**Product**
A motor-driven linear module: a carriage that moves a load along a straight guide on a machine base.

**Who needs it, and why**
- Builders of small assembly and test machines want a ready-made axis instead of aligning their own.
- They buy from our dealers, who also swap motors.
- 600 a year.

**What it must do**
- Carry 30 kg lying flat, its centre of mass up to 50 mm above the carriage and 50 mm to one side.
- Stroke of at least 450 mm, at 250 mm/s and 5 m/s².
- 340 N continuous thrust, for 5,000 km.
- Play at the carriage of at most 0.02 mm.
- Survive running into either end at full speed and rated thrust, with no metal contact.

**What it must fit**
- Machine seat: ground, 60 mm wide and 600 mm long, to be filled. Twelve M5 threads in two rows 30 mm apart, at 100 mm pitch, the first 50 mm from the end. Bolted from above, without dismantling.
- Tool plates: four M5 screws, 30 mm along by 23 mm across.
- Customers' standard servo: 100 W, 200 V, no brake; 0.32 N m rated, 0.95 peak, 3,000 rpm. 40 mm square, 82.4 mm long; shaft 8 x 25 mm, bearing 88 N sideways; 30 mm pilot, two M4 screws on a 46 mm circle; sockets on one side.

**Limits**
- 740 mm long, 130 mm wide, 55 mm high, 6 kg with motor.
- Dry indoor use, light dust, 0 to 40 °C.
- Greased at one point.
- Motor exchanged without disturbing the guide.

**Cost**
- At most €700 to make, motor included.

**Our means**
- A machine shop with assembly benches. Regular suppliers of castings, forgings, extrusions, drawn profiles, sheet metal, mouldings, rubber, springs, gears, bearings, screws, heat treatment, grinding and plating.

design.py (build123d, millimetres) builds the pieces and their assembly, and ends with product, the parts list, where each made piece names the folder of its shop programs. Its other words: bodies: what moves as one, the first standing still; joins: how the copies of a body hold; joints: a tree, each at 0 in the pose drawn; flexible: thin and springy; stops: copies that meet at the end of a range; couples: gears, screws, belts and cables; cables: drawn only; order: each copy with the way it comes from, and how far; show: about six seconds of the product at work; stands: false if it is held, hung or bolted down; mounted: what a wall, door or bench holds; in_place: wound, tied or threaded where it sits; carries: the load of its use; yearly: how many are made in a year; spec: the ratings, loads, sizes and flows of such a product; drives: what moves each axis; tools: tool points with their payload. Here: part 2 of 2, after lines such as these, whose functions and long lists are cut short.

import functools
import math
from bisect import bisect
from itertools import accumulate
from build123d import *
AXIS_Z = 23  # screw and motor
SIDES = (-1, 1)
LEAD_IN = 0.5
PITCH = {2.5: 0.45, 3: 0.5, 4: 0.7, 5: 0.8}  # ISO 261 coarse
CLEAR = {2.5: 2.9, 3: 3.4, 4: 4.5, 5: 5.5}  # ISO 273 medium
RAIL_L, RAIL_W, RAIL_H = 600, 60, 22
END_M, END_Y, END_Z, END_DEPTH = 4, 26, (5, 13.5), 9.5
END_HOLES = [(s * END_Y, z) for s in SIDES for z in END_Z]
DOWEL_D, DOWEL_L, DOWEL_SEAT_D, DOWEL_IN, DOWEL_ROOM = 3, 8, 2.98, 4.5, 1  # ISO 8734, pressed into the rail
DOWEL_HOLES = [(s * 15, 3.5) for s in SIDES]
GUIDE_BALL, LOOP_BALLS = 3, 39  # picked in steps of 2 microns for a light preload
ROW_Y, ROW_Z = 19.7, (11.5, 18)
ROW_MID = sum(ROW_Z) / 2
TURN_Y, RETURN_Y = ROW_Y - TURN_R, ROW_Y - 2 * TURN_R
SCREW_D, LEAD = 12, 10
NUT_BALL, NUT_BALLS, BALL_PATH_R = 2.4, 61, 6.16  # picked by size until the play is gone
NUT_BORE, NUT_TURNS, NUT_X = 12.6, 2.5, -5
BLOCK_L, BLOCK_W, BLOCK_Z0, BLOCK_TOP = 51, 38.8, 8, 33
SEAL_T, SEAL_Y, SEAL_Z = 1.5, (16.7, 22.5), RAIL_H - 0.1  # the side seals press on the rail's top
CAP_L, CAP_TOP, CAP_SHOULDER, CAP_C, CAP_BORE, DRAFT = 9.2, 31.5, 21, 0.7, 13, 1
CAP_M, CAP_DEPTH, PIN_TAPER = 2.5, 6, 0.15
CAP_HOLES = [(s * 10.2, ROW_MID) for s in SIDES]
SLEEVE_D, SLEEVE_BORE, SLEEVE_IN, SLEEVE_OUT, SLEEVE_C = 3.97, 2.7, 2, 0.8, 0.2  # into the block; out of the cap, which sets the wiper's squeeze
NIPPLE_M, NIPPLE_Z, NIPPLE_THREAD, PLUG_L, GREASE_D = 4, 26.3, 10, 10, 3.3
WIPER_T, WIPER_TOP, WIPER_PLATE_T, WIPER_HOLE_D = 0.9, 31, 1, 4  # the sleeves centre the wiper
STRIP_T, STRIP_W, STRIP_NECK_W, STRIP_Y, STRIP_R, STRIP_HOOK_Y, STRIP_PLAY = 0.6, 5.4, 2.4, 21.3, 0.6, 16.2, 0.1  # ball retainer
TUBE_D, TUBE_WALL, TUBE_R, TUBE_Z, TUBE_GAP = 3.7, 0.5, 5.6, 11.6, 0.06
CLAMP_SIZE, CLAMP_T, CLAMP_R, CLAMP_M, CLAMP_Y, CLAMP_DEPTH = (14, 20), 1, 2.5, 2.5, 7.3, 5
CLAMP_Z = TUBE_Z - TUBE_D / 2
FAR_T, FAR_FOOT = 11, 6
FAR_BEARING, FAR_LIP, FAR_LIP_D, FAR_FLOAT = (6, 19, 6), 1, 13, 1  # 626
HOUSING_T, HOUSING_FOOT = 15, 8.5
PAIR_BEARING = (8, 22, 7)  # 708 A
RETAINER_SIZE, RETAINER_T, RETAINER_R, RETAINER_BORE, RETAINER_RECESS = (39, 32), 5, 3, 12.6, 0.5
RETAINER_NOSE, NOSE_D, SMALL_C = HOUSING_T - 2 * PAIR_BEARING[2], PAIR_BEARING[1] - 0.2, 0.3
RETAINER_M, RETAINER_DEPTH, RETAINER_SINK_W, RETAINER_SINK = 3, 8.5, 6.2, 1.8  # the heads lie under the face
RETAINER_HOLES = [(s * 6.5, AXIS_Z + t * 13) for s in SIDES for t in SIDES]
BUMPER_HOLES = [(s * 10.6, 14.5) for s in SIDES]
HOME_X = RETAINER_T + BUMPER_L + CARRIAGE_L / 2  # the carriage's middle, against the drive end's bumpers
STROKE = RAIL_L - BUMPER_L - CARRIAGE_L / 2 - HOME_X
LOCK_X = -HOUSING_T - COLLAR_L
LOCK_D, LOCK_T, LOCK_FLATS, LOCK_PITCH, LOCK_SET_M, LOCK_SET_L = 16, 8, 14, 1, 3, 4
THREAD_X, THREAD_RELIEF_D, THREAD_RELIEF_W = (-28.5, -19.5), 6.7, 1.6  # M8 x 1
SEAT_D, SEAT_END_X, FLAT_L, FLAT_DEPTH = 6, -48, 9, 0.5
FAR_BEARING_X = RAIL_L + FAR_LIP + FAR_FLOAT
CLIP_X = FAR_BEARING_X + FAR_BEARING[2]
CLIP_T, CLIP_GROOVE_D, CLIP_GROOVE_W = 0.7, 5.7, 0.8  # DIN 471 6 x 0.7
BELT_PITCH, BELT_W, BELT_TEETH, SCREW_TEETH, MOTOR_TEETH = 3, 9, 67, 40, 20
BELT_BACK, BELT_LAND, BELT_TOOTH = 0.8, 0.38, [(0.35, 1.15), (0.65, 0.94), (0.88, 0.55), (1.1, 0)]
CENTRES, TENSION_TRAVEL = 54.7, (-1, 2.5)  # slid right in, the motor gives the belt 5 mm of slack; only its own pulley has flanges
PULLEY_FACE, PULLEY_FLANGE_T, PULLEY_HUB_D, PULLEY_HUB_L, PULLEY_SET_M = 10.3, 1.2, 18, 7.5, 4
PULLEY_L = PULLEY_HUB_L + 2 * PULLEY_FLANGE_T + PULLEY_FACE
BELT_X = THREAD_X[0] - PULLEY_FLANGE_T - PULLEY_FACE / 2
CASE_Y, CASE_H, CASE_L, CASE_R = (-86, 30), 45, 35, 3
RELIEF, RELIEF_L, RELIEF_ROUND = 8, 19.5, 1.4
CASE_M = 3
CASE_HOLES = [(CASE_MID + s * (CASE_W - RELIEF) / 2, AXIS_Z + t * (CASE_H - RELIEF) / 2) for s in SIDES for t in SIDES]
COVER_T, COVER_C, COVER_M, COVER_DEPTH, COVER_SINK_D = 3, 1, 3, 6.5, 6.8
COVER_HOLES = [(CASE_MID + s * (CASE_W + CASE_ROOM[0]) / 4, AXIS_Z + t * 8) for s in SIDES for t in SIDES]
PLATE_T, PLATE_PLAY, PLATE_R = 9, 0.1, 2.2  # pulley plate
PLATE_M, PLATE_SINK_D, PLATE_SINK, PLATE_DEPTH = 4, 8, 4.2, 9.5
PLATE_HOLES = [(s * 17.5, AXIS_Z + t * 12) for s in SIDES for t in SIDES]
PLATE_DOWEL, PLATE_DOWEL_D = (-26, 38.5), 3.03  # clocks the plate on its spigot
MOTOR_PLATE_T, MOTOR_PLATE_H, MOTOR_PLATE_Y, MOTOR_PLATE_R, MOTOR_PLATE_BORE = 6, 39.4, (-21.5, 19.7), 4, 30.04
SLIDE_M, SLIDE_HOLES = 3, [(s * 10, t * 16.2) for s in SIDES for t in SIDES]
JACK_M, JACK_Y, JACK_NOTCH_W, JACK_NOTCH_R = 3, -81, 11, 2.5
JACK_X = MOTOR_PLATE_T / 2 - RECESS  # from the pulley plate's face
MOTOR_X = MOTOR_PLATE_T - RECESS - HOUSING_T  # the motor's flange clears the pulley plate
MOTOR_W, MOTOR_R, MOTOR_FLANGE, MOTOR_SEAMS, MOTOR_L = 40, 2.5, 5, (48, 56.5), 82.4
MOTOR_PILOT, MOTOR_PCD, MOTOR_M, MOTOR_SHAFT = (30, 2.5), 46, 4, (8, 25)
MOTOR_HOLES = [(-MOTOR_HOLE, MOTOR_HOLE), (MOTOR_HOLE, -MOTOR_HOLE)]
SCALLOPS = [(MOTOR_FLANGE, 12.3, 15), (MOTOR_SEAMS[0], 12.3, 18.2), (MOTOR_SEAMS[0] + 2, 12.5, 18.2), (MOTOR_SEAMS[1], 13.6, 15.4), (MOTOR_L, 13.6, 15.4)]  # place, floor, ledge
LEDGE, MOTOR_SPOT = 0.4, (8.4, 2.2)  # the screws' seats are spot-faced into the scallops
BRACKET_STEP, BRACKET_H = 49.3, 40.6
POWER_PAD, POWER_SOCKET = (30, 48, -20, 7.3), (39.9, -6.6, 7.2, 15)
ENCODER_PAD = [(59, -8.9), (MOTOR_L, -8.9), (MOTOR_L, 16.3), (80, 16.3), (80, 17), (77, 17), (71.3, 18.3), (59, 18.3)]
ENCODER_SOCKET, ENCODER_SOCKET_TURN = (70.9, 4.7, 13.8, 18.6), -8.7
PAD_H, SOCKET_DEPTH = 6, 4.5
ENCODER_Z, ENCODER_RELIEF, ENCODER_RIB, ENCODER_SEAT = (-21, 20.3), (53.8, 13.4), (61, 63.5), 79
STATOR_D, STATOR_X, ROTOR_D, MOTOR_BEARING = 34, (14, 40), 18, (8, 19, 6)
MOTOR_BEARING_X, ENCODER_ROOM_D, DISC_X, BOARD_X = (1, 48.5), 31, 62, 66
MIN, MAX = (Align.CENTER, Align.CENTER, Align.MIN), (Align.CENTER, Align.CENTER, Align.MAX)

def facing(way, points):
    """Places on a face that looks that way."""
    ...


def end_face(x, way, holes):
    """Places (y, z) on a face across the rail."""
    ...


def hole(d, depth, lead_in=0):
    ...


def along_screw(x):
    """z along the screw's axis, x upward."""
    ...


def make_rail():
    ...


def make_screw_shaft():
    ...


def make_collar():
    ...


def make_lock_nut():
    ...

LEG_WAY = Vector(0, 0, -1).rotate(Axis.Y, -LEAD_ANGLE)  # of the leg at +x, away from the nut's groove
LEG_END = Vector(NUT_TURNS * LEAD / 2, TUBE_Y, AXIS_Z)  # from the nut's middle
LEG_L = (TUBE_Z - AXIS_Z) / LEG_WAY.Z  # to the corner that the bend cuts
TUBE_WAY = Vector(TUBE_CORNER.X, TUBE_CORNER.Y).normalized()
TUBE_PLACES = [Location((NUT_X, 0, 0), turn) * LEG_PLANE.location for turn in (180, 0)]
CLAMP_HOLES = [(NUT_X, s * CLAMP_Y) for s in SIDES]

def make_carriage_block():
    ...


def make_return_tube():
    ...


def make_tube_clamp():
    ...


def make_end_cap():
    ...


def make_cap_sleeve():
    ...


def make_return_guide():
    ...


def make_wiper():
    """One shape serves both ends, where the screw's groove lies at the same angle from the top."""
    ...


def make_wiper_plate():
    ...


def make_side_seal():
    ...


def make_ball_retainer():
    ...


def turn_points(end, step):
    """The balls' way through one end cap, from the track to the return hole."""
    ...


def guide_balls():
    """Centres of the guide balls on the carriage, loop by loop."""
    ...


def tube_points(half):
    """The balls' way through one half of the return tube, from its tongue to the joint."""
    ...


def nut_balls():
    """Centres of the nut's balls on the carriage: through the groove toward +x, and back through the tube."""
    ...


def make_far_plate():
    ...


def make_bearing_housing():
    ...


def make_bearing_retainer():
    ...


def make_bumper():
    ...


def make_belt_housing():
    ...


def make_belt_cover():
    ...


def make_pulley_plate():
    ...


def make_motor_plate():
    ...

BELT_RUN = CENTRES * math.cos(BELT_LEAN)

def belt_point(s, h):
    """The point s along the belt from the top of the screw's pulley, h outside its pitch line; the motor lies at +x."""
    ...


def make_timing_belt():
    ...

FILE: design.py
def make_pulley(teeth, bore, hub_way, phase, flanged):
    """A 3GT pulley about the middle of its teeth; its set screws point along x and y."""
    tip, depth = teeth * BELT_PITCH / (2 * math.pi) - BELT_LAND, 1.28
    with BuildSketch() as groove:
        Polygon((0.3, 1.1), (-depth, 0.92), (-depth, -0.92), (0.3, -1.1), align=None)
        fillet(groove.vertices().sort_by(Axis.X)[:2], 0.88)
    with BuildPart() as pulley:
        with BuildSketch():
            Circle(tip)
            with PolarLocations(tip, teeth, start_angle=phase):
                add(groove.sketch, mode=Mode.SUBTRACT)
        extrude(amount=PULLEY_FACE / 2 + (0 if flanged else PULLEY_FLANGE_T), both=True)
        if flanged:
            with Locations(*[(0, 0, s * (PULLEY_FACE + PULLEY_FLANGE_T) / 2) for s in SIDES]):
                Cylinder(round(tip + 2), PULLEY_FLANGE_T)
        with Locations((0, 0, hub_way * PULLEY_SET_Z)):
            Cylinder(PULLEY_HUB_D / 2, PULLEY_HUB_L)
        Cylinder(bore / 2, 2 * PULLEY_L, mode=Mode.SUBTRACT)
        for x, y in PULLEY_SET_WAYS:
            with facing((x, y, 0), [(x * PULLEY_HUB_D / 2, y * PULLEY_HUB_D / 2, hub_way * PULLEY_SET_Z)]):
                hole(PULLEY_SET_M, PULLEY_HUB_D / 2)
    return pulley.part


PULLEY_SET_Z, PULLEY_SET_WAYS = PULLEY_FACE / 2 + PULLEY_FLANGE_T + PULLEY_HUB_L / 2, [(1, 0), (0, 1)]


def tooth_angle(k, centre):
    """Where the belt's tooth k lies on a pulley, counted from the top."""
    x, y = belt_point((k + 0.5) * BELT_PITCH, 0)
    return math.degrees(math.atan2(x - centre, y))


def make_screw_pulley():
    return make_pulley(SCREW_TEETH, SEAT_D, -1, tooth_angle(BELT_TEETH - SCREW_TEETH // 4, 0), False)


def make_motor_pulley():
    return make_pulley(MOTOR_TEETH, MOTOR_SHAFT[0], 1, tooth_angle(round(BELT_RUN / BELT_PITCH) + MOTOR_TEETH // 4, CENTRES), True)


# ---------------------------------------------------------------- servo motor: its face at x = 0, its sockets at -y

def motor_body(x0, x1, z=(-MOTOR_W / 2, MOTOR_W / 2)):
    """A length of the motor's square body, scalloped on two corners so that a key reaches its screws."""
    with BuildPart() as scallops:
        for s in SIDES:
            for x, floor, ledge in SCALLOPS:
                with BuildSketch(Plane.YZ.offset(x)):
                    corners = [(MOTOR_W, floor), (floor, floor), (floor, ledge), (floor - LEDGE, ledge + LEDGE), (floor - LEDGE, MOTOR_W), (MOTOR_W, MOTOR_W)]
                    Polygon(*[(-s * y, s * z) for y, z in corners], align=None)
            loft(ruled=True)
    with BuildPart() as body:
        with BuildSketch(Plane.YZ.offset(x0)):
            with Locations((0, sum(z) / 2)):
                RectangleRounded(MOTOR_W, z[1] - z[0], MOTOR_R)
        extrude(amount=x1 - x0)
        add(scallops.part, mode=Mode.SUBTRACT)
    return body.part


def motor_side(y):
    """The plane of the sockets, x along the motor and y up."""
    return Plane.XZ.offset(-y)


def round_x(d, x0, x1, mode=Mode.ADD, at=((0, 0),)):
    with end_face(x0, 1, at):
        Cylinder(d / 2, x1 - x0, align=MIN, mode=mode)


POWER_WIRE, EARTH_WIRE, ENCODER_WIRE = (43.5, -3), (45, -8), (72, 4)  # where the leads pass into the motor
WIRE_HOLE, EARTH_STUD = 3, (4, 2)


def wire_hole(at):
    with facing((0, -1, 0), [(at[0], -MOTOR_W / 2, at[1])]):
        hole(WIRE_HOLE, MOTOR_W / 4)


def make_servo_frame():
    with BuildPart() as frame:
        add(motor_body(0, MOTOR_SEAMS[0]))
        round_x(MOTOR_PILOT[0], -MOTOR_PILOT[1], 0)
        chamfer(frame.faces().sort_by(Axis.X)[0].edges(), 0.3)
        round_x(CLEAR[MOTOR_M], 0, MOTOR_FLANGE, Mode.SUBTRACT, MOTOR_HOLES)
        round_x(MOTOR_SPOT[0], MOTOR_FLANGE, MOTOR_FLANGE + MOTOR_SPOT[1], Mode.SUBTRACT, MOTOR_HOLES)
        round_x(MOTOR_SHAFT[0] + 0.5, -MOTOR_PILOT[1], MOTOR_FLANGE, Mode.SUBTRACT)
        round_x(MOTOR_BEARING[1], MOTOR_BEARING_X[0], MOTOR_SEAMS[0], Mode.SUBTRACT)
        round_x(STATOR_D, MOTOR_BEARING_X[0] + MOTOR_BEARING[2], MOTOR_SEAMS[0], Mode.SUBTRACT)
        wire_hole(POWER_WIRE)
        wire_hole(EARTH_WIRE)
        with Locations((EARTH_WIRE[0], 0, -STATOR_D / 2)):
            Cylinder(EARTH_STUD[0] / 2, 2 * EARTH_STUD[1])
    return frame.part


def corner_reliefs(x0, x1):
    """Room for the tie screws on the two corners that aren't scalloped."""
    with BuildPart() as reliefs:
        with BuildSketch(Plane.YZ.offset(x0)):
            with Locations(*[(s * (ENCODER_RELIEF[1] + MOTOR_W / 2),) * 2 for s in SIDES]):
                RectangleRounded(MOTOR_W, MOTOR_W, 2.2)
        extrude(amount=x1 - x0)
    return reliefs.part


def motor_screw_heads(x, d, at):
    round_x(d, x, x + d / 2, at=at)
    with end_face(x + d / 2, 1, at):
        hole(d / 2.5, d / 4)


TIE_SCREWS = [(s * 16.6, s * 16.6) for s in SIDES]


def make_servo_rear_bracket():
    with BuildPart() as bracket:
        add(motor_body(MOTOR_SEAMS[0], BRACKET_STEP))
        add(motor_body(BRACKET_STEP, MOTOR_SEAMS[1], (-BRACKET_H / 2, BRACKET_H / 2)))
        add(corner_reliefs(ENCODER_RELIEF[0], MOTOR_L), mode=Mode.SUBTRACT)
        motor_screw_heads(ENCODER_RELIEF[0], 5, TIE_SCREWS)
        round_x(MOTOR_BEARING[1], MOTOR_SEAMS[0], MOTOR_BEARING_X[1] + MOTOR_BEARING[2], Mode.SUBTRACT)
        round_x(MOTOR_SHAFT[0] + 0.5, *MOTOR_SEAMS, Mode.SUBTRACT)
    return bracket.part


def make_servo_encoder_cover():
    with BuildPart() as cover:
        add(motor_body(MOTOR_SEAMS[1], MOTOR_L, ENCODER_Z))
        add(corner_reliefs(MOTOR_SEAMS[1], ENCODER_RIB[0]), mode=Mode.SUBTRACT)
        add(corner_reliefs(ENCODER_RIB[1], MOTOR_L), mode=Mode.SUBTRACT)
        seats = [(-9.5, 17.6), (9.5, 17.6), (-9.5, -17.6), (9.5, -17.6)]
        with BuildSketch(Plane.YZ.offset(ENCODER_SEAT)):  # seats of the cover's screws
            with Locations(*[(y + math.copysign(3, y), z + math.copysign(3, z)) for y, z in seats]):
                RectangleRounded(11, 11, 2)
        extrude(amount=MOTOR_L - ENCODER_SEAT, mode=Mode.SUBTRACT)
        round_x(4.4, ENCODER_SEAT, ENCODER_SEAT + 1.4, at=seats)
        motor_screw_heads(ENCODER_SEAT + 1.4, 3.8, seats)
        round_x(ENCODER_ROOM_D, MOTOR_SEAMS[1], ENCODER_SEAT - 1.5, Mode.SUBTRACT)
        wire_hole(ENCODER_WIRE)
    return cover.part


def make_socket(outline, socket, turn, pins):
    """A connector's base with its keyed hollow and pins."""
    x, z, w, h = socket
    floor = motor_side(-MOTOR_W / 2 - PAD_H + SOCKET_DEPTH) * Location((x, z), turn)
    with BuildPart() as base:
        with BuildSketch(motor_side(-MOTOR_W / 2)):
            Polygon(*outline, align=None)
        extrude(amount=PAD_H)
        with BuildSketch(Plane(floor)):
            Rectangle(w, h)
        extrude(amount=SOCKET_DEPTH, mode=Mode.SUBTRACT)
        with BuildSketch(Plane(floor)):
            with GridLocations(3.4, 3.4, *pins):
                Circle(0.4)
            with Locations((w / 2 - 0.3, h / 4)):
                Rectangle(0.6, 1.2)
        extrude(amount=SOCKET_DEPTH - 1.5)
    return base.part


def make_servo_power_socket():
    x0, x1, z0, z1 = POWER_PAD
    return make_socket([(x0, z0), (x1, z0), (x1, z1), (x0, z1)], POWER_SOCKET, 0, (1, 4))


def make_servo_encoder_socket():
    return make_socket(ENCODER_PAD, ENCODER_SOCKET, ENCODER_SOCKET_TURN, (3, 3))


def make_servo_stator():
    with BuildPart() as stator:
        with BuildSketch(Plane.YZ.offset(STATOR_X[0])):
            Circle(STATOR_D / 2)
            Circle(ROTOR_D / 2 + 0.4, mode=Mode.SUBTRACT)
            with PolarLocations(12.5, 12):
                SlotOverall(4.6, 2.8, mode=Mode.SUBTRACT)
        extrude(amount=STATOR_X[1] - STATOR_X[0])
    return stator.part


def make_servo_winding():
    with BuildPart() as winding:
        with BuildSketch(Plane.YZ.offset(STATOR_X[0])):
            with PolarLocations(12.5, 12):
                SlotOverall(4.4, 2.6)
        extrude(amount=STATOR_X[1] - STATOR_X[0])
        for x, length in ((STATOR_X[0], -4), (STATOR_X[1], 2)):
            with BuildSketch(Plane.YZ.offset(x)):
                Circle(STATOR_D / 2 - 1.5)
                Circle(ROTOR_D / 2 + 1, mode=Mode.SUBTRACT)
            extrude(amount=length)
    return winding.part


def make_servo_bearings():
    with BuildPart() as bearings:
        for x in MOTOR_BEARING_X:
            round_x(MOTOR_BEARING[1], x, x + MOTOR_BEARING[2])
            round_x(MOTOR_BEARING[0] + 0.04, x, x + MOTOR_BEARING[2], Mode.SUBTRACT)
    return bearings.part


def make_servo_encoder_board():
    with BuildPart() as board:
        round_x(ENCODER_ROOM_D, BOARD_X, BOARD_X + 1.6)
        with Locations((BOARD_X, 0, 9)):  # the read head
            Box(2, 6, 5, align=(Align.MAX, Align.CENTER, Align.CENTER))
        with Locations((BOARD_X + 1.6, 4, -3), (BOARD_X + 1.6, -8, ENCODER_WIRE[1])):  # its chip and its plug
            Box(2, 7, 7, align=(Align.MIN, Align.CENTER, Align.CENTER))
    return board.part


def make_servo_rotor():
    d, length = MOTOR_SHAFT
    with BuildPart() as rotor:
        round_x(d, -length, DISC_X)
        chamfer(rotor.faces().sort_by(Axis.X)[0].edges(), LEAD_IN)
        with Locations((-length, 0, d / 2 - FLAT_DEPTH)):
            Box(length - 4, d, d, align=(Align.MIN, Align.CENTER, Align.MIN), mode=Mode.SUBTRACT)
        round_x(d + 2, MOTOR_BEARING_X[0] + MOTOR_BEARING[2], MOTOR_BEARING_X[1])
        round_x(ROTOR_D, *STATOR_X)  # magnets
        round_x(ENCODER_ROOM_D - 6, DISC_X, DISC_X + 1)  # code disc
    return rotor.part


# ---------------------------------------------------------------- standard parts

def screw_with_socket(m, length, head, key, top, depth):
    with BuildPart() as screw:
        with BuildSketch(Plane.XZ):
            Polygon((0, -length), (0.38 * m, -length), (m / 2, 0.12 * m - length), *head, (0, top), align=None)
        revolve(axis=Axis.Z)
        with BuildSketch(Plane.XY.offset(top)):
            RegularPolygon(key / 2, 6, major_radius=False)
        extrude(amount=-depth, mode=Mode.SUBTRACT)
    return screw.part


def make_cap_screw(m, length):
    d, key = {3: (5.5, 2.5), 4: (7, 3)}[m]
    return screw_with_socket(m, length, [(m / 2, 0), (d / 2, 0), (d / 2, 0.9 * m), (d / 2 - 0.1 * m, m)], key, m, 0.55 * m)


def make_button_screw(m, length):
    d, k, key = {2.5: (4.7, 1.4, 1.5), 3: (5.7, 1.65, 2), 4: (7.6, 2.2, 2.5)}[m]
    return screw_with_socket(m, length, [(m / 2, 0), (d / 2, 0), (d / 2, 0.15 * k), (0.45 * d, 0.4 * k), (0.35 * d, 0.75 * k), (0.22 * d, k)], key, k, 0.6 * k)


def make_countersunk_screw(m, length):
    return screw_with_socket(m, length, [(m / 2, -0.62 * m), (1.12 * m, 0)], 2, 0, 1.3)


def make_set_screw(m, length):
    return screw_with_socket(m, length, [(m / 2, 0)], m / 2, 0, 0.4 * length)


def make_ring(bore, d, width):
    with BuildPart() as ring:
        Cylinder(d / 2, width, align=MIN)
        Cylinder(bore / 2, width, align=MIN, mode=Mode.SUBTRACT)
    return ring.part


def make_inner_ring(size):
    bore, d, width = size
    return make_ring(bore, bore + 0.32 * (d - bore), width)


def make_outer_ring(size):
    """With the balls' room and the shields, which stand back from both faces."""
    bore, d, width = size
    with BuildPart() as ring:
        add(make_ring(bore + 0.32 * (d - bore) + 0.1, d, width))
        chamfer(ring.edges().filter_by(GeomType.CIRCLE).sort_by(SortBy.RADIUS)[-2:], 0.3)
        with Locations((0, 0, 0), (0, 0, width)):
            Cylinder(d / 2 - 0.14 * (d - bore), 0.6, mode=Mode.SUBTRACT)
    return ring.part


def make_ball(d):
    with BuildPart() as ball:
        Sphere(d / 2)
    return ball.part


def make_dowel():
    with BuildPart() as dowel:
        Cylinder(DOWEL_D / 2, DOWEL_L, align=MIN)
        chamfer(dowel.edges().filter_by(GeomType.CIRCLE), 0.3)
    return dowel.part


def make_circlip():
    inner = CLIP_GROOVE_D / 2
    with BuildPart() as clip:
        with BuildSketch():
            with Locations((0, 0.26)):
                Circle(inner + 1.04)
            with Locations(*[(s * 1.95, -0.6 * inner) for s in SIDES]):
                Rectangle(2.4, inner + 2.7, align=(Align.CENTER, Align.MAX))
            Circle(inner + 2.7, mode=Mode.INTERSECT)
            Circle(inner, mode=Mode.SUBTRACT)
            Rectangle(1.5, 3 * inner, align=(Align.CENTER, Align.MAX), mode=Mode.SUBTRACT)
            with Locations(*[(s * 1.95, -3.9) for s in SIDES]):
                Circle(0.6, mode=Mode.SUBTRACT)
        extrude(amount=CLIP_T)
    return clip.part


def make_grease_nipple():
    with BuildPart() as nipple:
        with BuildSketch(Plane.XZ):
            Polygon((0.7, -NIPPLE_THREAD), (NIPPLE_M / 2, -NIPPLE_THREAD), (NIPPLE_M / 2, 2), (1.4, 2.4), (1.4, 3.2), (2, 3.8), (2, 4.4), (1.1, 5.4), (0.7, 5.4), align=None)
        revolve(axis=Axis.Z)
        with BuildSketch():
            RegularPolygon(3, 6, major_radius=False)
            Circle(0.7, mode=Mode.SUBTRACT)
        extrude(amount=2)
    return nipple.part


# ---------------------------------------------------------------- assembly

def across(x, way, y=0, z=0):
    """A piece's z along the rail (way: 1 or -1), its y up."""
    return Plane(origin=(x, y, z), x_dir=(0, way, 0), z_dir=(way, 0, 0)).location


def pointing(at, way):
    return Plane(origin=at, z_dir=way).location


PLATE_X = -HOUSING_T - PLATE_T
CASE_END_X = -HOUSING_T - CASE_L
WASHER = (3.2, 7, 0.5)  # ISO 7089 M3
SET_L = 5

if __name__ == "__main__":
    carriage = Location((HOME_X, 0, 0))
    ends = [carriage * across(s * BLOCK_L / 2, s) for s in SIDES]
    outside = CAP_L + SLEEVE_OUT + WIPER_PLATE_T
    motor = Location((MOTOR_X, -CENTRES, AXIS_Z))
    case_seat = CASE_END_X + RELIEF_L
    end_cap, return_guide, wiper, wiper_plate, side_seal, ball_retainer = make_end_cap(), make_return_guide(), make_wiper(), make_wiper_plate(), make_side_seal(), make_ball_retainer()
    guide_ball, nut_ball, collar, bumper, dowel, washer = make_ball(GUIDE_BALL), make_ball(NUT_BALL), make_collar(), make_bumper(), make_dowel(), make_ring(*WASHER)
    cap_sleeve, return_tube, slide_screw = make_cap_sleeve(), make_return_tube(), make_cap_screw(SLIDE_M, 8)
    pair_inner, pair_outer = make_inner_ring(PAIR_BEARING), make_outer_ring(PAIR_BEARING)
    pair_x = [-HOUSING_T, -HOUSING_T + PAIR_BEARING[2]]
    housing_screw, far_screw, plate_screw, retainer_screw, case_screw = make_cap_screw(END_M, 16), make_cap_screw(END_M, 14), make_cap_screw(PLATE_M, 12), make_button_screw(RETAINER_M, 10), make_cap_screw(CASE_M, 14)
    end_cap_screw, clamp_screw, motor_screw = make_button_screw(CAP_M, 16), make_button_screw(CLAMP_M, 5), make_button_screw(MOTOR_M, 10)
    cover_screw, pulley_screw = make_countersunk_screw(COVER_M, 8), make_set_screw(PULLEY_SET_M, SET_L)
    pulley_screws = [pointing((BELT_X + way * PULLEY_SET_Z, y - side * (d / 2 + SET_L), AXIS_Z + up * (d / 2 - FLAT_DEPTH + SET_L)), (0, -side, up))
                     for way, y, d in ((-1, 0, SEAT_D), (1, -CENTRES, MOTOR_SHAFT[0])) for up, side in PULLEY_SET_WAYS]
    assembly = Compound(children=[
        Location((0, 0, 0)) * make_rail(),  # Rail-1
        along_screw(0) * make_screw_shaft(),  # Screw shaft-1
        carriage * make_carriage_block(),  # Carriage block-1
        *[end * end_cap for end in ends],  # End cap
        *[end * Location((y, z, -SLEEVE_IN)) * cap_sleeve for end in ends for y, z in CAP_HOLES],  # Cap sleeve
        *[end * Location((s * TURN_Y, ROW_MID, 0)) * return_guide for end in ends for s in SIDES],  # Return guide
        *[end * Location((0, 0, CAP_L)) * wiper for end in ends],  # Wiper
        *[end * Location((0, 0, CAP_L + SLEEVE_OUT)) * wiper_plate for end in ends],  # Wiper plate
        *[end * Location((y, z, outside)) * end_cap_screw for end in ends for y, z in CAP_HOLES],  # End cap screw
        ends[0] * Location((RETURN_Y, NIPPLE_Z, outside)) * make_grease_nipple(),  # Grease nipple-1
        ends[1] * Location((RETURN_Y, NIPPLE_Z, PLUG_L)) * make_set_screw(NIPPLE_M, PLUG_L),  # Grease plug-1
        *[carriage * Location((0, s * sum(SEAL_Y) / 2, SEAL_Z)) * side_seal for s in SIDES],  # Side seal
        *[carriage * Location((0, s * (STRIP_Y + STRIP_T), ROW_MID), (90 * s, 0, 0)) * ball_retainer for s in SIDES],  # Ball retainer
        *[carriage * Location(p) * guide_ball for p in guide_balls()],  # Guide ball
        *[carriage * Location(p) * nut_ball for p in nut_balls()],  # Nut ball
        *[carriage * place * return_tube for place in TUBE_PLACES],  # Return tube
        carriage * Location((NUT_X, 0, CLAMP_Z - CLAMP_T)) * make_tube_clamp(),  # Tube clamp-1
        *[carriage * pointing((x, y, CLAMP_Z - CLAMP_T), (0, 0, -1)) * clamp_screw for x, y in CLAMP_HOLES],  # Clamp screw
        *[across(x - way * DOWEL_IN, way, y, z) * dowel for x, way in ((0, -1), (RAIL_L, 1)) for y, z in DOWEL_HOLES],  # Dowel
        across(DOWEL_IN - HOUSING_T, -1, *PLATE_DOWEL) * dowel,  # Dowel-5
        Location((0, 0, 0)) * make_bearing_housing(),  # Bearing housing-1
        *[across(-HOUSING_FOOT, -1, y, z) * housing_screw for y, z in END_HOLES],  # Housing screw
        *[along_screw(x) * pair_outer for x in pair_x],  # Angular bearing outer ring
        *[along_screw(x) * pair_inner for x in pair_x],  # Angular bearing inner ring
        Location((0, 0, 0)) * make_bearing_retainer(),  # Bearing retainer-1
        *[across(RETAINER_T - RETAINER_SINK, 1, y, z) * retainer_screw for y, z in RETAINER_HOLES],  # Retainer screw
        *[along_screw(x) * collar for x in (-RETAINER_NOSE, LOCK_X)],  # Collar
        along_screw(LOCK_X - LOCK_T) * make_lock_nut(),  # Lock nut-1
        pointing((LOCK_X - LOCK_T / 2, 0, AXIS_Z + PAIR_BEARING[0] / 2 + LOCK_SET_L), (0, 0, 1)) * make_set_screw(LOCK_SET_M, LOCK_SET_L),  # Lock nut set screw-1
        Location((RAIL_L, 0, 0)) * make_far_plate(),  # Far plate-1
        *[across(RAIL_L + FAR_FOOT, 1, y, z) * far_screw for y, z in END_HOLES],  # Far plate screw
        along_screw(FAR_BEARING_X) * make_outer_ring(FAR_BEARING),  # Far bearing outer ring-1
        along_screw(FAR_BEARING_X) * make_inner_ring(FAR_BEARING),  # Far bearing inner ring-1
        along_screw(CLIP_X) * make_circlip(),  # Circlip-1
        *[across(x, way, y, z) * bumper for x, way in ((RETAINER_T, 1), (RAIL_L, -1)) for y, z in BUMPER_HOLES],  # Bumper
        Location((-HOUSING_T, 0, 0)) * make_pulley_plate(),  # Pulley plate-1
        *[across(PLATE_X + PLATE_SINK, -1, y, z) * plate_screw for y, z in PLATE_HOLES],  # Pulley plate screw
        motor * across(-MOTOR_PLATE_T, 1) * make_motor_plate(),  # Motor plate-1
        *[across(PLATE_X, -1, y - CENTRES, z + AXIS_Z) * washer for y, z in SLIDE_HOLES],  # Motor plate washer
        *[across(PLATE_X - WASHER[2], -1, y - CENTRES, z + AXIS_Z) * slide_screw for y, z in SLIDE_HOLES],  # Motor plate screw
        pointing((JACK_X - HOUSING_T, JACK_Y, AXIS_Z), (0, -1, 0)) * make_cap_screw(JACK_M, 10),  # Jack screw-1
        *[motor * across(MOTOR_FLANGE, 1, y, z) * motor_screw for y, z in MOTOR_HOLES],  # Motor screw
        motor * make_servo_frame(),  # Servo frame-1
        motor * make_servo_rear_bracket(),  # Servo rear bracket-1
        motor * make_servo_encoder_cover(),  # Servo encoder cover-1
        motor * make_servo_power_socket(),  # Servo power socket-1
        motor * make_servo_encoder_socket(),  # Servo encoder socket-1
        motor * make_servo_stator(),  # Servo stator-1
        motor * make_servo_winding(),  # Servo winding-1
        motor * make_servo_bearings(),  # Servo bearings-1
        motor * make_servo_encoder_board(),  # Servo encoder board-1
        motor * make_servo_rotor(),  # Servo rotor-1
        along_screw(BELT_X) * make_screw_pulley(),  # Screw pulley-1
        Location((0, -CENTRES, 0)) * along_screw(BELT_X) * make_motor_pulley(),  # Motor pulley-1
        *[place * pulley_screw for place in pulley_screws],  # Pulley set screw
        across(BELT_X, -1, 0, AXIS_Z) * make_timing_belt(),  # Timing belt-1
        Location((-HOUSING_T, 0, 0)) * make_belt_housing(),  # Belt housing-1
        *[across(case_seat, -1, y, z) * washer for y, z in CASE_HOLES],  # Belt housing washer
        *[across(case_seat - WASHER[2], -1, y, z) * case_screw for y, z in CASE_HOLES],  # Belt housing screw
        Location((CASE_END_X, 0, 0)) * make_belt_cover(),  # Belt cover-1
        *[across(CASE_END_X - COVER_T, -1, y, z) * cover_screw for y, z in COVER_HOLES],  # Cover screw
    ])


def copies(name, *numbers):
    """Names of copies: 1 to n, or first to last."""
    return [f"{name}-{k}" for k in range(numbers[0] if len(numbers) > 1 else 1, numbers[-1] + 1)]


def put(names, way, travel, **more):
    return {"put": [names] if isinstance(names, str) else names, "from": list(way), "travel": travel, **more}


def moves(way):
    return [list(b - a) for a, b in zip(way, way[1:])]


def onward(p, line):
    """What lies ahead of p on a line of points."""
    return line[min(range(len(line) - 1), key=lambda i: (line[i] - p).length + (line[i + 1] - p).length - (line[i + 1] - line[i]).length) + 1:]


def cap_steps(k, way, port):
    """Sleeves and return guides are pressed into the cap, which is then piloted on the block and screwed down."""
    back = -Vector(way)
    return [{"group": f"cap {k}", "steps": [{"put": [f"End cap-{k}"]}, put(copies("Cap sleeve", 2 * k - 1, 2 * k), back, 15), put(copies("Return guide", 2 * k - 1, 2 * k), back, 10)]},
            put(f"@cap {k}", way, 10), put(f"Wiper-{k}", way, 10), put(f"Wiper plate-{k}", way, 10), put([*copies("End cap screw", 2 * k - 1, 2 * k), port], way, 20)]


def guide_ball_steps(side):
    """With the block on its side, both loops are filled from their open tracks: through the turns into the return holes first, the loaded rows last."""
    steps, first = [], SIDES.index(side) * 2 * LOOP_BALLS + 1
    for k, ball in enumerate(guide_balls()[-LOOP_BALLS:]):
        p, end, clear = Vector(ball.X, ball.Y), math.copysign(1, ball.X), BLOCK_L / 2 - GUIDE_BALL
        in_track = p.Y > TURN_Y and abs(p.X) < clear
        way = [p] + ([] if in_track else onward(p, [Vector(0, RETURN_Y), *turn_points(end, 30)[::-1], Vector(end * clear, ROW_Y)]))
        way.append(way[-1] + Vector(0, 2 * GUIDE_BALL))
        steps.append({"put": [f"Guide ball-{first + k + row * LOOP_BALLS}" for row in (0, 1)], "path": moves([Vector(q.X, side * q.Y) for q in way])})
    return sorted(steps, key=lambda step: -sum(Vector(move).length for move in step["path"]))

def nut_ball_steps():
    """The screw and the first half of the tube are in place. The groove is filled through the open leg's hole while the screw is turned, and each half from the joint's end."""
    groove, halves = [], ([], [])
    for k, p in enumerate(nut_balls()):
        name, ahead = f"Nut ball-{k + 1}", NUT_X + LEG_END.X - p.X
        if math.hypot(p.Y, p.Z - AXIS_Z) < BALL_PATH_R + 0.01:
            groove.append({"put": [name], "path": [[ahead, 0, 0], list(LEG_WAY * 2 * LEG_L)], "lead": -LEAD, "at": [0, 0, AXIS_Z]})
        else:
            half = int(p.X > NUT_X)
            line = [TUBE_PLACES[half].position, *tube_points(half)]
            out = line[-1] - TUBE_WAY * SIDES[half] * NUT_BALL
            halves[half].append({"put": [name], "path": moves([p, *onward(p, line), out, out - Vector(0, 0, TUBE_Z)])})
    return groove, halves[0][::-1], halves[1]


def made(folder, material, finish, **more):
    return {"folder": folder, "material": material, "finish": finish, **more}


def servo_part(material, finish, grams):
    return {"bought": "AC servo motor 100 W 200 V, 40 mm flange, 0.32 N m, 3000 rpm, with absolute encoder", "material": material, "finish": finish, "grams": grams}


def bearing_ring(name, grams):
    return {"bought": name, "material": "bearing steel", "finish": "ground steel", "grams": grams}


def bought_pulley(teeth, bore, hub_way, grams):
    z, r = hub_way * PULLEY_SET_Z, PULLEY_HUB_D / 2
    return {"bought": f"timing pulley 3GT, {teeth} teeth, 9 mm belt, bore {bore}", "material": "aluminium 6061", "finish": "aluminium", "grams": grams,
            "threads": [{"male": False, "d": PULLEY_SET_M, "pitch": PITCH[PULLEY_SET_M], "from": [x * bore / 2, y * bore / 2, z], "to": [x * r, y * r, z]} for x, y in PULLEY_SET_WAYS]}


ALUMINIUM, WHITE, BRIGHT, CLEAR_ANODISED = "aluminium 6061-T6", "#f2f2f0 paint", "#e9ebec ground steel", "#f0f1f2 anodised aluminium"
PAIR_NAME = "angular contact ball bearing 708A, 8 x 22 x 7, matched pair"
SERVO = [f"Servo {part}-1" for part in ("frame", "rear bracket", "encoder cover", "power socket", "encoder socket", "stator", "winding", "bearings", "encoder board", "rotor")]
PLUS_X, MINUS_X, UP, DOWN = (1, 0, 0), (-1, 0, 0), (0, 0, 1), (0, 0, -1)
GROOVE_STEPS, *TUBE_STEPS = nut_ball_steps()
MOTOR_RATED, MOTOR_PEAK, MOTOR_RPM, EFFICIENCY = 0.32, 0.95, 3000, 0.85  # N m; screw 0.9, belt 0.98 and the seals' drag together
MM_A_TURN = LEAD * MOTOR_TEETH / SCREW_TEETH
THRUST = 2 * math.pi * EFFICIENCY / MM_A_TURN * 1000  # newtons for each N m of the motor
PAYLOAD_KG = 30


def in_motor(x, y, z):
    return [x + MOTOR_X, y - CENTRES, z + AXIS_Z]


product = {
    "name": "Steel-based linear module 60 x 600 with folded servo",
    "yearly": 600,
    "pieces": {
        "Rail": made("rail", "steel C45", BRIGHT),
        "Screw shaft": {"bought": "ground ball screw shaft 12 x 10, left hand, class C5, 658 long, ends machined to order", "material": "bearing steel, raceway 60 HRC", "finish": BRIGHT, "grams": 516,
                        "threads": [{"male": True, "d": PAIR_BEARING[0], "pitch": LOCK_PITCH, "from": [0, 0, THREAD_X[0]], "to": [0, 0, THREAD_X[1]]}]},
        "Carriage block": made("carriage_block", "case-hardening steel 16MnCr5", BRIGHT),
        "End cap": made("end_cap", "acetal (POM)", "white plastic"),
        "Cap sleeve": made("cap_sleeve", "stainless steel 303", "stainless steel"),
        "Return guide": made("return_guide", "acetal (POM)", "white plastic"),
        "Wiper": made("wiper", "rubber NBR", "light grey rubber"),
        "Wiper plate": made("wiper_plate", "stainless steel 304", "stainless steel"),
        "Side seal": made("side_seal", "rubber NBR", "black rubber"),
        "Ball retainer": made("ball_retainer", "stainless steel 304", "stainless steel"),
        "Return tube": made("return_tube", "stainless steel 420", "stainless steel"),
        "Tube clamp": made("tube_clamp", "stainless steel 304", "stainless steel"),
        "Bearing housing": made("bearing_housing", ALUMINIUM, CLEAR_ANODISED),
        "Bearing retainer": made("bearing_retainer", "steel C45", "blackened steel"),
        "Collar": made("collar", "steel C45", "ground steel"),
        "Lock nut": made("lock_nut", "steel C45", "blackened steel",
                         threads=[{"male": False, "d": PAIR_BEARING[0], "pitch": LOCK_PITCH, "from": [0, 0, 0], "to": [0, 0, LOCK_T]}]),
        "Far plate": made("far_plate", ALUMINIUM, CLEAR_ANODISED),
        "Bumper": made("bumper", "TPU", "orange plastic"),
        "Pulley plate": made("pulley_plate", ALUMINIUM, CLEAR_ANODISED),
        "Motor plate": made("motor_plate", "mild steel S235", "zinc steel"),
        "Belt housing": made("belt_housing", ALUMINIUM, CLEAR_ANODISED),
        "Belt cover": made("belt_cover", ALUMINIUM, "#b0b09e anodised aluminium"),
        "Guide ball": {"bought": f"BALL {GUIDE_BALL}"},
        "Nut ball": {"bought": f"BALL {NUT_BALL}"},
        "End cap screw": {"bought": "ISO7380 M2.5x16", "finish": "zinc steel"},
        "Clamp screw": {"bought": "ISO7380 M2.5x5"},
        "Grease nipple": {"bought": "miniature grease nipple M4, straight, long thread", "material": "brass", "finish": "nickel", "grams": 1,
                          "threads": [{"male": True, "d": NIPPLE_M, "pitch": PITCH[NIPPLE_M], "from": [0, 0, -NIPPLE_THREAD], "to": [0, 0, 0]}]},
        "Grease plug": {"bought": "ISO4026 M4x10"},  # its tip seats on the block
        "Dowel": {"bought": "hardened dowel pin 3 m6 x 8, steel, ISO 8734", "material": "hardened steel, 60 HRC", "finish": "ground steel", "grams": 0.44},
        "Housing screw": {"bought": "ISO4762 M4x16", "finish": "zinc steel"},
        "Far plate screw": {"bought": "ISO4762 M4x14", "finish": "zinc steel"},
        "Pulley plate screw": {"bought": "ISO4762 M4x12"},
        "Retainer screw": {"bought": "ISO7380 M3x10"},
        "Belt housing screw": {"bought": "ISO4762 M3x14", "finish": "zinc steel"},
        "Belt housing washer": {"bought": "ISO7089 M3"},
        "Cover screw": {"bought": "ISO10642 M3x8", "finish": "zinc steel"},
        "Motor screw": {"bought": "ISO7380 M4x10", "finish": "zinc steel"},
        "Motor plate screw": {"bought": "ISO4762 M3x8"},
        "Motor plate washer": {"bought": "ISO7089 M3"},
        "Jack screw": {"bought": "ISO4762 M3x10", "finish": "zinc steel"},
        "Lock nut set screw": {"bought": "socket set screw M3 x 4 with brass tip", "material": "steel", "finish": "blackened steel", "grams": 0.17,
                               "threads": [{"male": True, "d": LOCK_SET_M, "pitch": PITCH[LOCK_SET_M], "from": [0, 0, -LOCK_SET_L], "to": [0, 0, 0]}]},
        "Pulley set screw": {"bought": "ISO4026 M4x5"},
        "Angular bearing outer ring": bearing_ring(PAIR_NAME, 8),
        "Angular bearing inner ring": bearing_ring(PAIR_NAME, 4),
        "Far bearing outer ring": {"bought": "BEARING 626"},
        "Far bearing inner ring": {"bought": "BEARING 626"},
        "Circlip": {"bought": "shaft circlip DIN 471 6 x 0.7, groove 5.7 x 0.8", "material": "spring steel", "finish": "blackened spring steel", "grams": 0.14, "flexible": True},
        "Screw pulley": bought_pulley(SCREW_TEETH, SEAT_D, -1, 39),
        "Motor pulley": bought_pulley(MOTOR_TEETH, MOTOR_SHAFT[0], 1, 11),
        "Timing belt": {"bought": "timing belt 3GT, 3 mm pitch, 9 wide, endless, 201 long, 67 teeth", "material": "rubber", "finish": "black rubber", "grams": 4, "flexible": True},
        "Servo frame": servo_part("die-cast aluminium", WHITE, 100),
        "Servo rear bracket": servo_part("die-cast aluminium", WHITE, 30),
        "Servo encoder cover": servo_part("PBT-GF30", "white plastic", 32),
        "Servo power socket": servo_part("PBT-GF30", "white plastic", 5),
        "Servo encoder socket": servo_part("PBT-GF30", "white plastic", 5),
        "Servo stator": servo_part("laminated steel", "grey steel", 100),
        "Servo winding": servo_part("copper", "copper", 55),
        "Servo bearings": servo_part("bearing steel", "ground steel", 15),
        "Servo encoder board": servo_part("FR4", "green plastic", 4),
        "Servo rotor": servo_part("steel", "ground steel", 82),
    },
    "bodies": {
        "frame": ["Rail-1"],
        "carriage": ["Carriage block-1", *copies("End cap", 2), *copies("Cap sleeve", 4), *copies("Return guide", 4), *copies("Wiper", 2), *copies("Wiper plate", 2), *copies("End cap screw", 4),
                     "Grease nipple-1", "Grease plug-1", *copies("Side seal", 2), *copies("Ball retainer", 2), *copies("Guide ball", 4 * LOOP_BALLS),
                     *copies("Nut ball", NUT_BALLS), *copies("Return tube", 2), "Tube clamp-1", *copies("Clamp screw", 2)],
        "screw": ["Screw shaft-1", *copies("Collar", 2), *copies("Angular bearing inner ring", 2), "Lock nut-1", "Lock nut set screw-1", "Far bearing inner ring-1",
                  "Circlip-1", "Screw pulley-1", *copies("Pulley set screw", 2)],
        "rotor": ["Servo rotor-1", "Motor pulley-1", *copies("Pulley set screw", 3, 4)],
    },
    # Screws in metal are set with medium thread locker, which isn't listed as a join
    "joins": [
        *[[dowel, "Rail-1", "press"] for dowel in copies("Dowel", 4)],
        ["Dowel-5", "Bearing housing-1", "press"],
        *[[name, f"End cap-{k // 2 + 1}", "press"] for piece in ("Cap sleeve", "Return guide") for k, name in enumerate(copies(piece, 4))],
        *[[bumper, seat, "snap"] for bumper, seat in zip(copies("Bumper", 4), 2 * ["Bearing retainer-1"] + 2 * ["Far plate-1"])],
        *[[seal, "Carriage block-1", "glue"] for seal in copies("Side seal", 2)],
        ["Far bearing inner ring-1", "Screw shaft-1", "press"],
        ["Circlip-1", "Screw shaft-1", "snap"],
    ],
    "joints": [
        {"name": "travel", "type": "slide", "on": "frame", "moves": "carriage", "at": [HOME_X, 0, AXIS_Z], "axis": [1, 0, 0], "range": [0, STROKE]},
        {"name": "screw", "type": "hinge", "on": "frame", "moves": "screw", "at": [0, 0, AXIS_Z], "axis": [1, 0, 0]},
        {"name": "motor", "type": "hinge", "on": "frame", "moves": "rotor", "at": [MOTOR_X, -CENTRES, AXIS_Z], "axis": [1, 0, 0]},
    ],
    "stops": [{"joint": "travel", "at": 0, "between": ["Wiper plate-1", "Bumper-1"]}, {"joint": "travel", "at": STROKE, "between": ["Wiper plate-2", "Bumper-3"]}],
    "couples": [
        {"follows": "screw", "drive": "travel", "ratio": 360 / LEAD, "left": True, "between": ["Screw shaft-1", f"Nut ball-{NUT_BALLS // 2}"]},
        {"follows": "motor", "drive": "screw", "ratio": SCREW_TEETH / MOTOR_TEETH, "between": ["Motor pulley-1", "Screw pulley-1"], "belt": "Timing belt-1"},
    ],
    "drives": [{"joint": "travel", "by": ["Servo stator-1", "Servo rotor-1"], "rated": round(MOTOR_RATED * THRUST), "peak": round(MOTOR_PEAK * THRUST),
                "speed": MOTOR_RPM / 60 * MM_A_TURN, "brake": False}],
    "tools": [{"on": "Carriage block-1", "at": [HOME_X, 0, BLOCK_TOP], "payload_kg": PAYLOAD_KG}],
    # The servo drive stands in the machine's cabinet, on 200 to 240 V AC; its cables plug into the motor's two sockets.
    # Power: drive's U, V, W and earth, 200 V, 0.8 A rated, 2.5 A peak -> 4-pin power socket -> winding, and the earth stud in the frame.
    # Encoder: drive's 5 V, 0.2 A, with the serial pair and the battery line -> 9-pin encoder socket -> encoder board.
    # Breaker and overload protection are the drive's. The rail is earthed through its twelve screws in the machine's base.
    # Travel limits are the drive's, from the absolute encoder. The emergency stop opens its two torque-off inputs. No brake, fan or switch is fitted.
    "cables": [
        {"d": 2, "finish": "red rubber", "through": [["frame", in_motor(POWER_WIRE[0], -MOTOR_W / 2, POWER_WIRE[1]), [0, 1, 0]],
                                                     ["frame", in_motor(POWER_WIRE[0] - 0.6, -12, POWER_WIRE[1]), [-0.2, 1, 0]]]},
        {"d": 1.2, "finish": "green and yellow rubber", "through": [["frame", in_motor(EARTH_WIRE[0], -MOTOR_W / 2, EARTH_WIRE[1]), [0, 1, 0]],
                                                                    ["frame", in_motor(EARTH_WIRE[0], -13, EARTH_WIRE[1] - 0.3), [0, 1, -0.2]],
                                                                    ["frame", in_motor(EARTH_WIRE[0], -EARTH_STUD[0] / 2, 1.2 - STATOR_D / 2), [0, 1, -0.5]]]},
        {"d": 2, "finish": "black rubber", "through": [["frame", in_motor(ENCODER_WIRE[0], -MOTOR_W / 2, ENCODER_WIRE[1]), [0, 1, 0]],
                                                       ["frame", in_motor(BOARD_X + 4.5, -8, ENCODER_WIRE[1]), [-0.3, 1, 0]]]},
    ],
    "order": [
        {"put": ["Rail-1"]},
        {"group": "carriage and screw", "steps": [
            {"put": ["Carriage block-1"]},
            *cap_steps(1, MINUS_X, "Grease nipple-1"),
            *cap_steps(2, PLUS_X, "Grease plug-1"),
            *[step for s, k in zip(SIDES, (1, 2)) for step in (*guide_ball_steps(s), put([f"Ball retainer-{k}", f"Side seal-{k}"], (0, s, 0), 10))],
            put("Screw shaft-1", PLUS_X, 140, lead=-LEAD, at=[0, 0, AXIS_Z]),
            put("Return tube-1", LEG_WAY.rotate(Axis.Z, 180), 20),
            *GROOVE_STEPS,
            *TUBE_STEPS[0],
            {"group": "filled tube", "steps": [{"put": ["Return tube-2"]}, *TUBE_STEPS[1]]},  # grease holds its balls
            put("@filled tube", LEG_WAY, 20),
            put("Tube clamp-1", DOWN, 10),
            put(copies("Clamp screw", 2), DOWN, 10),
        ]},
        put("@carriage and screw", MINUS_X, RAIL_L + 20),  # the retainers hold the balls; the rail's mouth leads in balls, wipers and seals
        put(copies("Dowel", 2), MINUS_X, 10),
        put(copies("Dowel", 3, 4), PLUS_X, 10),
        put("Collar-1", MINUS_X, 60),
        {"group": "fixed bearing", "steps": [
            {"put": ["Bearing housing-1"]},
            *[put([f"Angular bearing outer ring-{k}", f"Angular bearing inner ring-{k}"], PLUS_X, 20) for k in (1, 2)],
            put("Bearing retainer-1", PLUS_X, 10),
            put(copies("Retainer screw", 4), PLUS_X, 15),
            put(copies("Bumper", 2), PLUS_X, 10),
            put("Dowel-5", MINUS_X, 10),
        ]},
        put("@fixed bearing", MINUS_X, 65),
        put("Collar-2", MINUS_X, 40),
        put("Lock nut-1", MINUS_X, 35),
        put("Lock nut set screw-1", UP, 10),
        put(copies("Housing screw", 4), MINUS_X, 25),  # tightened with the carriage at this end, which centres the housing through the preloaded pair
        {"group": "far end", "steps": [{"put": ["Far plate-1"]}, put(copies("Bumper", 3, 4), MINUS_X, 10)]},
        put("@far end", PLUS_X, 20),
        put(["Far bearing outer ring-1", "Far bearing inner ring-1"], PLUS_X, 15),
        put("Circlip-1", PLUS_X, 10),
        put(copies("Far plate screw", 4), PLUS_X, 20),  # tightened with the carriage run to this end, which centres the plate through its bearing
        put("Pulley plate-1", MINUS_X, 40),
        put(copies("Pulley plate screw", 4), MINUS_X, 20),
        {"group": "motor", "steps": [
            {"put": SERVO},
            put("Motor plate-1", MINUS_X, 30),  # it seats on the motor's pilot
            *[{"put": [name], "path": [[12, 0, 0], [0, 0, -MOTOR_W / 2 * s]]} for s, name in zip(SIDES, copies("Motor screw", 2))],
            put("Motor pulley-1", MINUS_X, 25),
            put("Pulley set screw-3", UP, 10),
            put("Pulley set screw-4", (0, -1, 0), 10),
        ]},
        put("@motor", PLUS_X, 30),
        put(copies("Motor plate washer", 4), MINUS_X, 10),
        put(copies("Motor plate screw", 4), MINUS_X, 15),  # run in loosely, and tightened once the jack screw has set the belt
        put("Screw pulley-1", MINUS_X, 25),
        put("Pulley set screw-1", UP, 10),
        put("Pulley set screw-2", (0, -1, 0), 10),
        {"put": ["Timing belt-1"], "in_place": "wound"},  # endless: it is hooked over the motor's pulley and slid onto the screw's
        put("Jack screw-1", (0, -1, 0), 15),  # turned until a run of the belt rings at 400 Hz, which is 40 N
        put("Belt housing-1", MINUS_X, 40),
        put(copies("Belt housing washer", 4), MINUS_X, 25),
        put(copies("Belt housing screw", 4), MINUS_X, 35),
        put("Belt cover-1", MINUS_X, 10),
        put(copies("Cover screw", 4), MINUS_X, 12),
    ],
    "show": [{"move": {"travel": mm}, "seconds": seconds} for mm, seconds in ((STROKE / 2, 1.6), (STROKE, 1.6), (0, 3.2))],
    "carries": [{"on": ["Carriage block-1"], "newtons": round(PAYLOAD_KG * 9.81)}],
    "stands": False,
    "mounted": ["Rail-1"],
    "spec": {"size": [664, None, 45.5], "grams": 5000, "volts": 200, "watts": 100, "loads": [{"joint": "travel", "newtons": round(MOTOR_RATED * THRUST)}]},
}
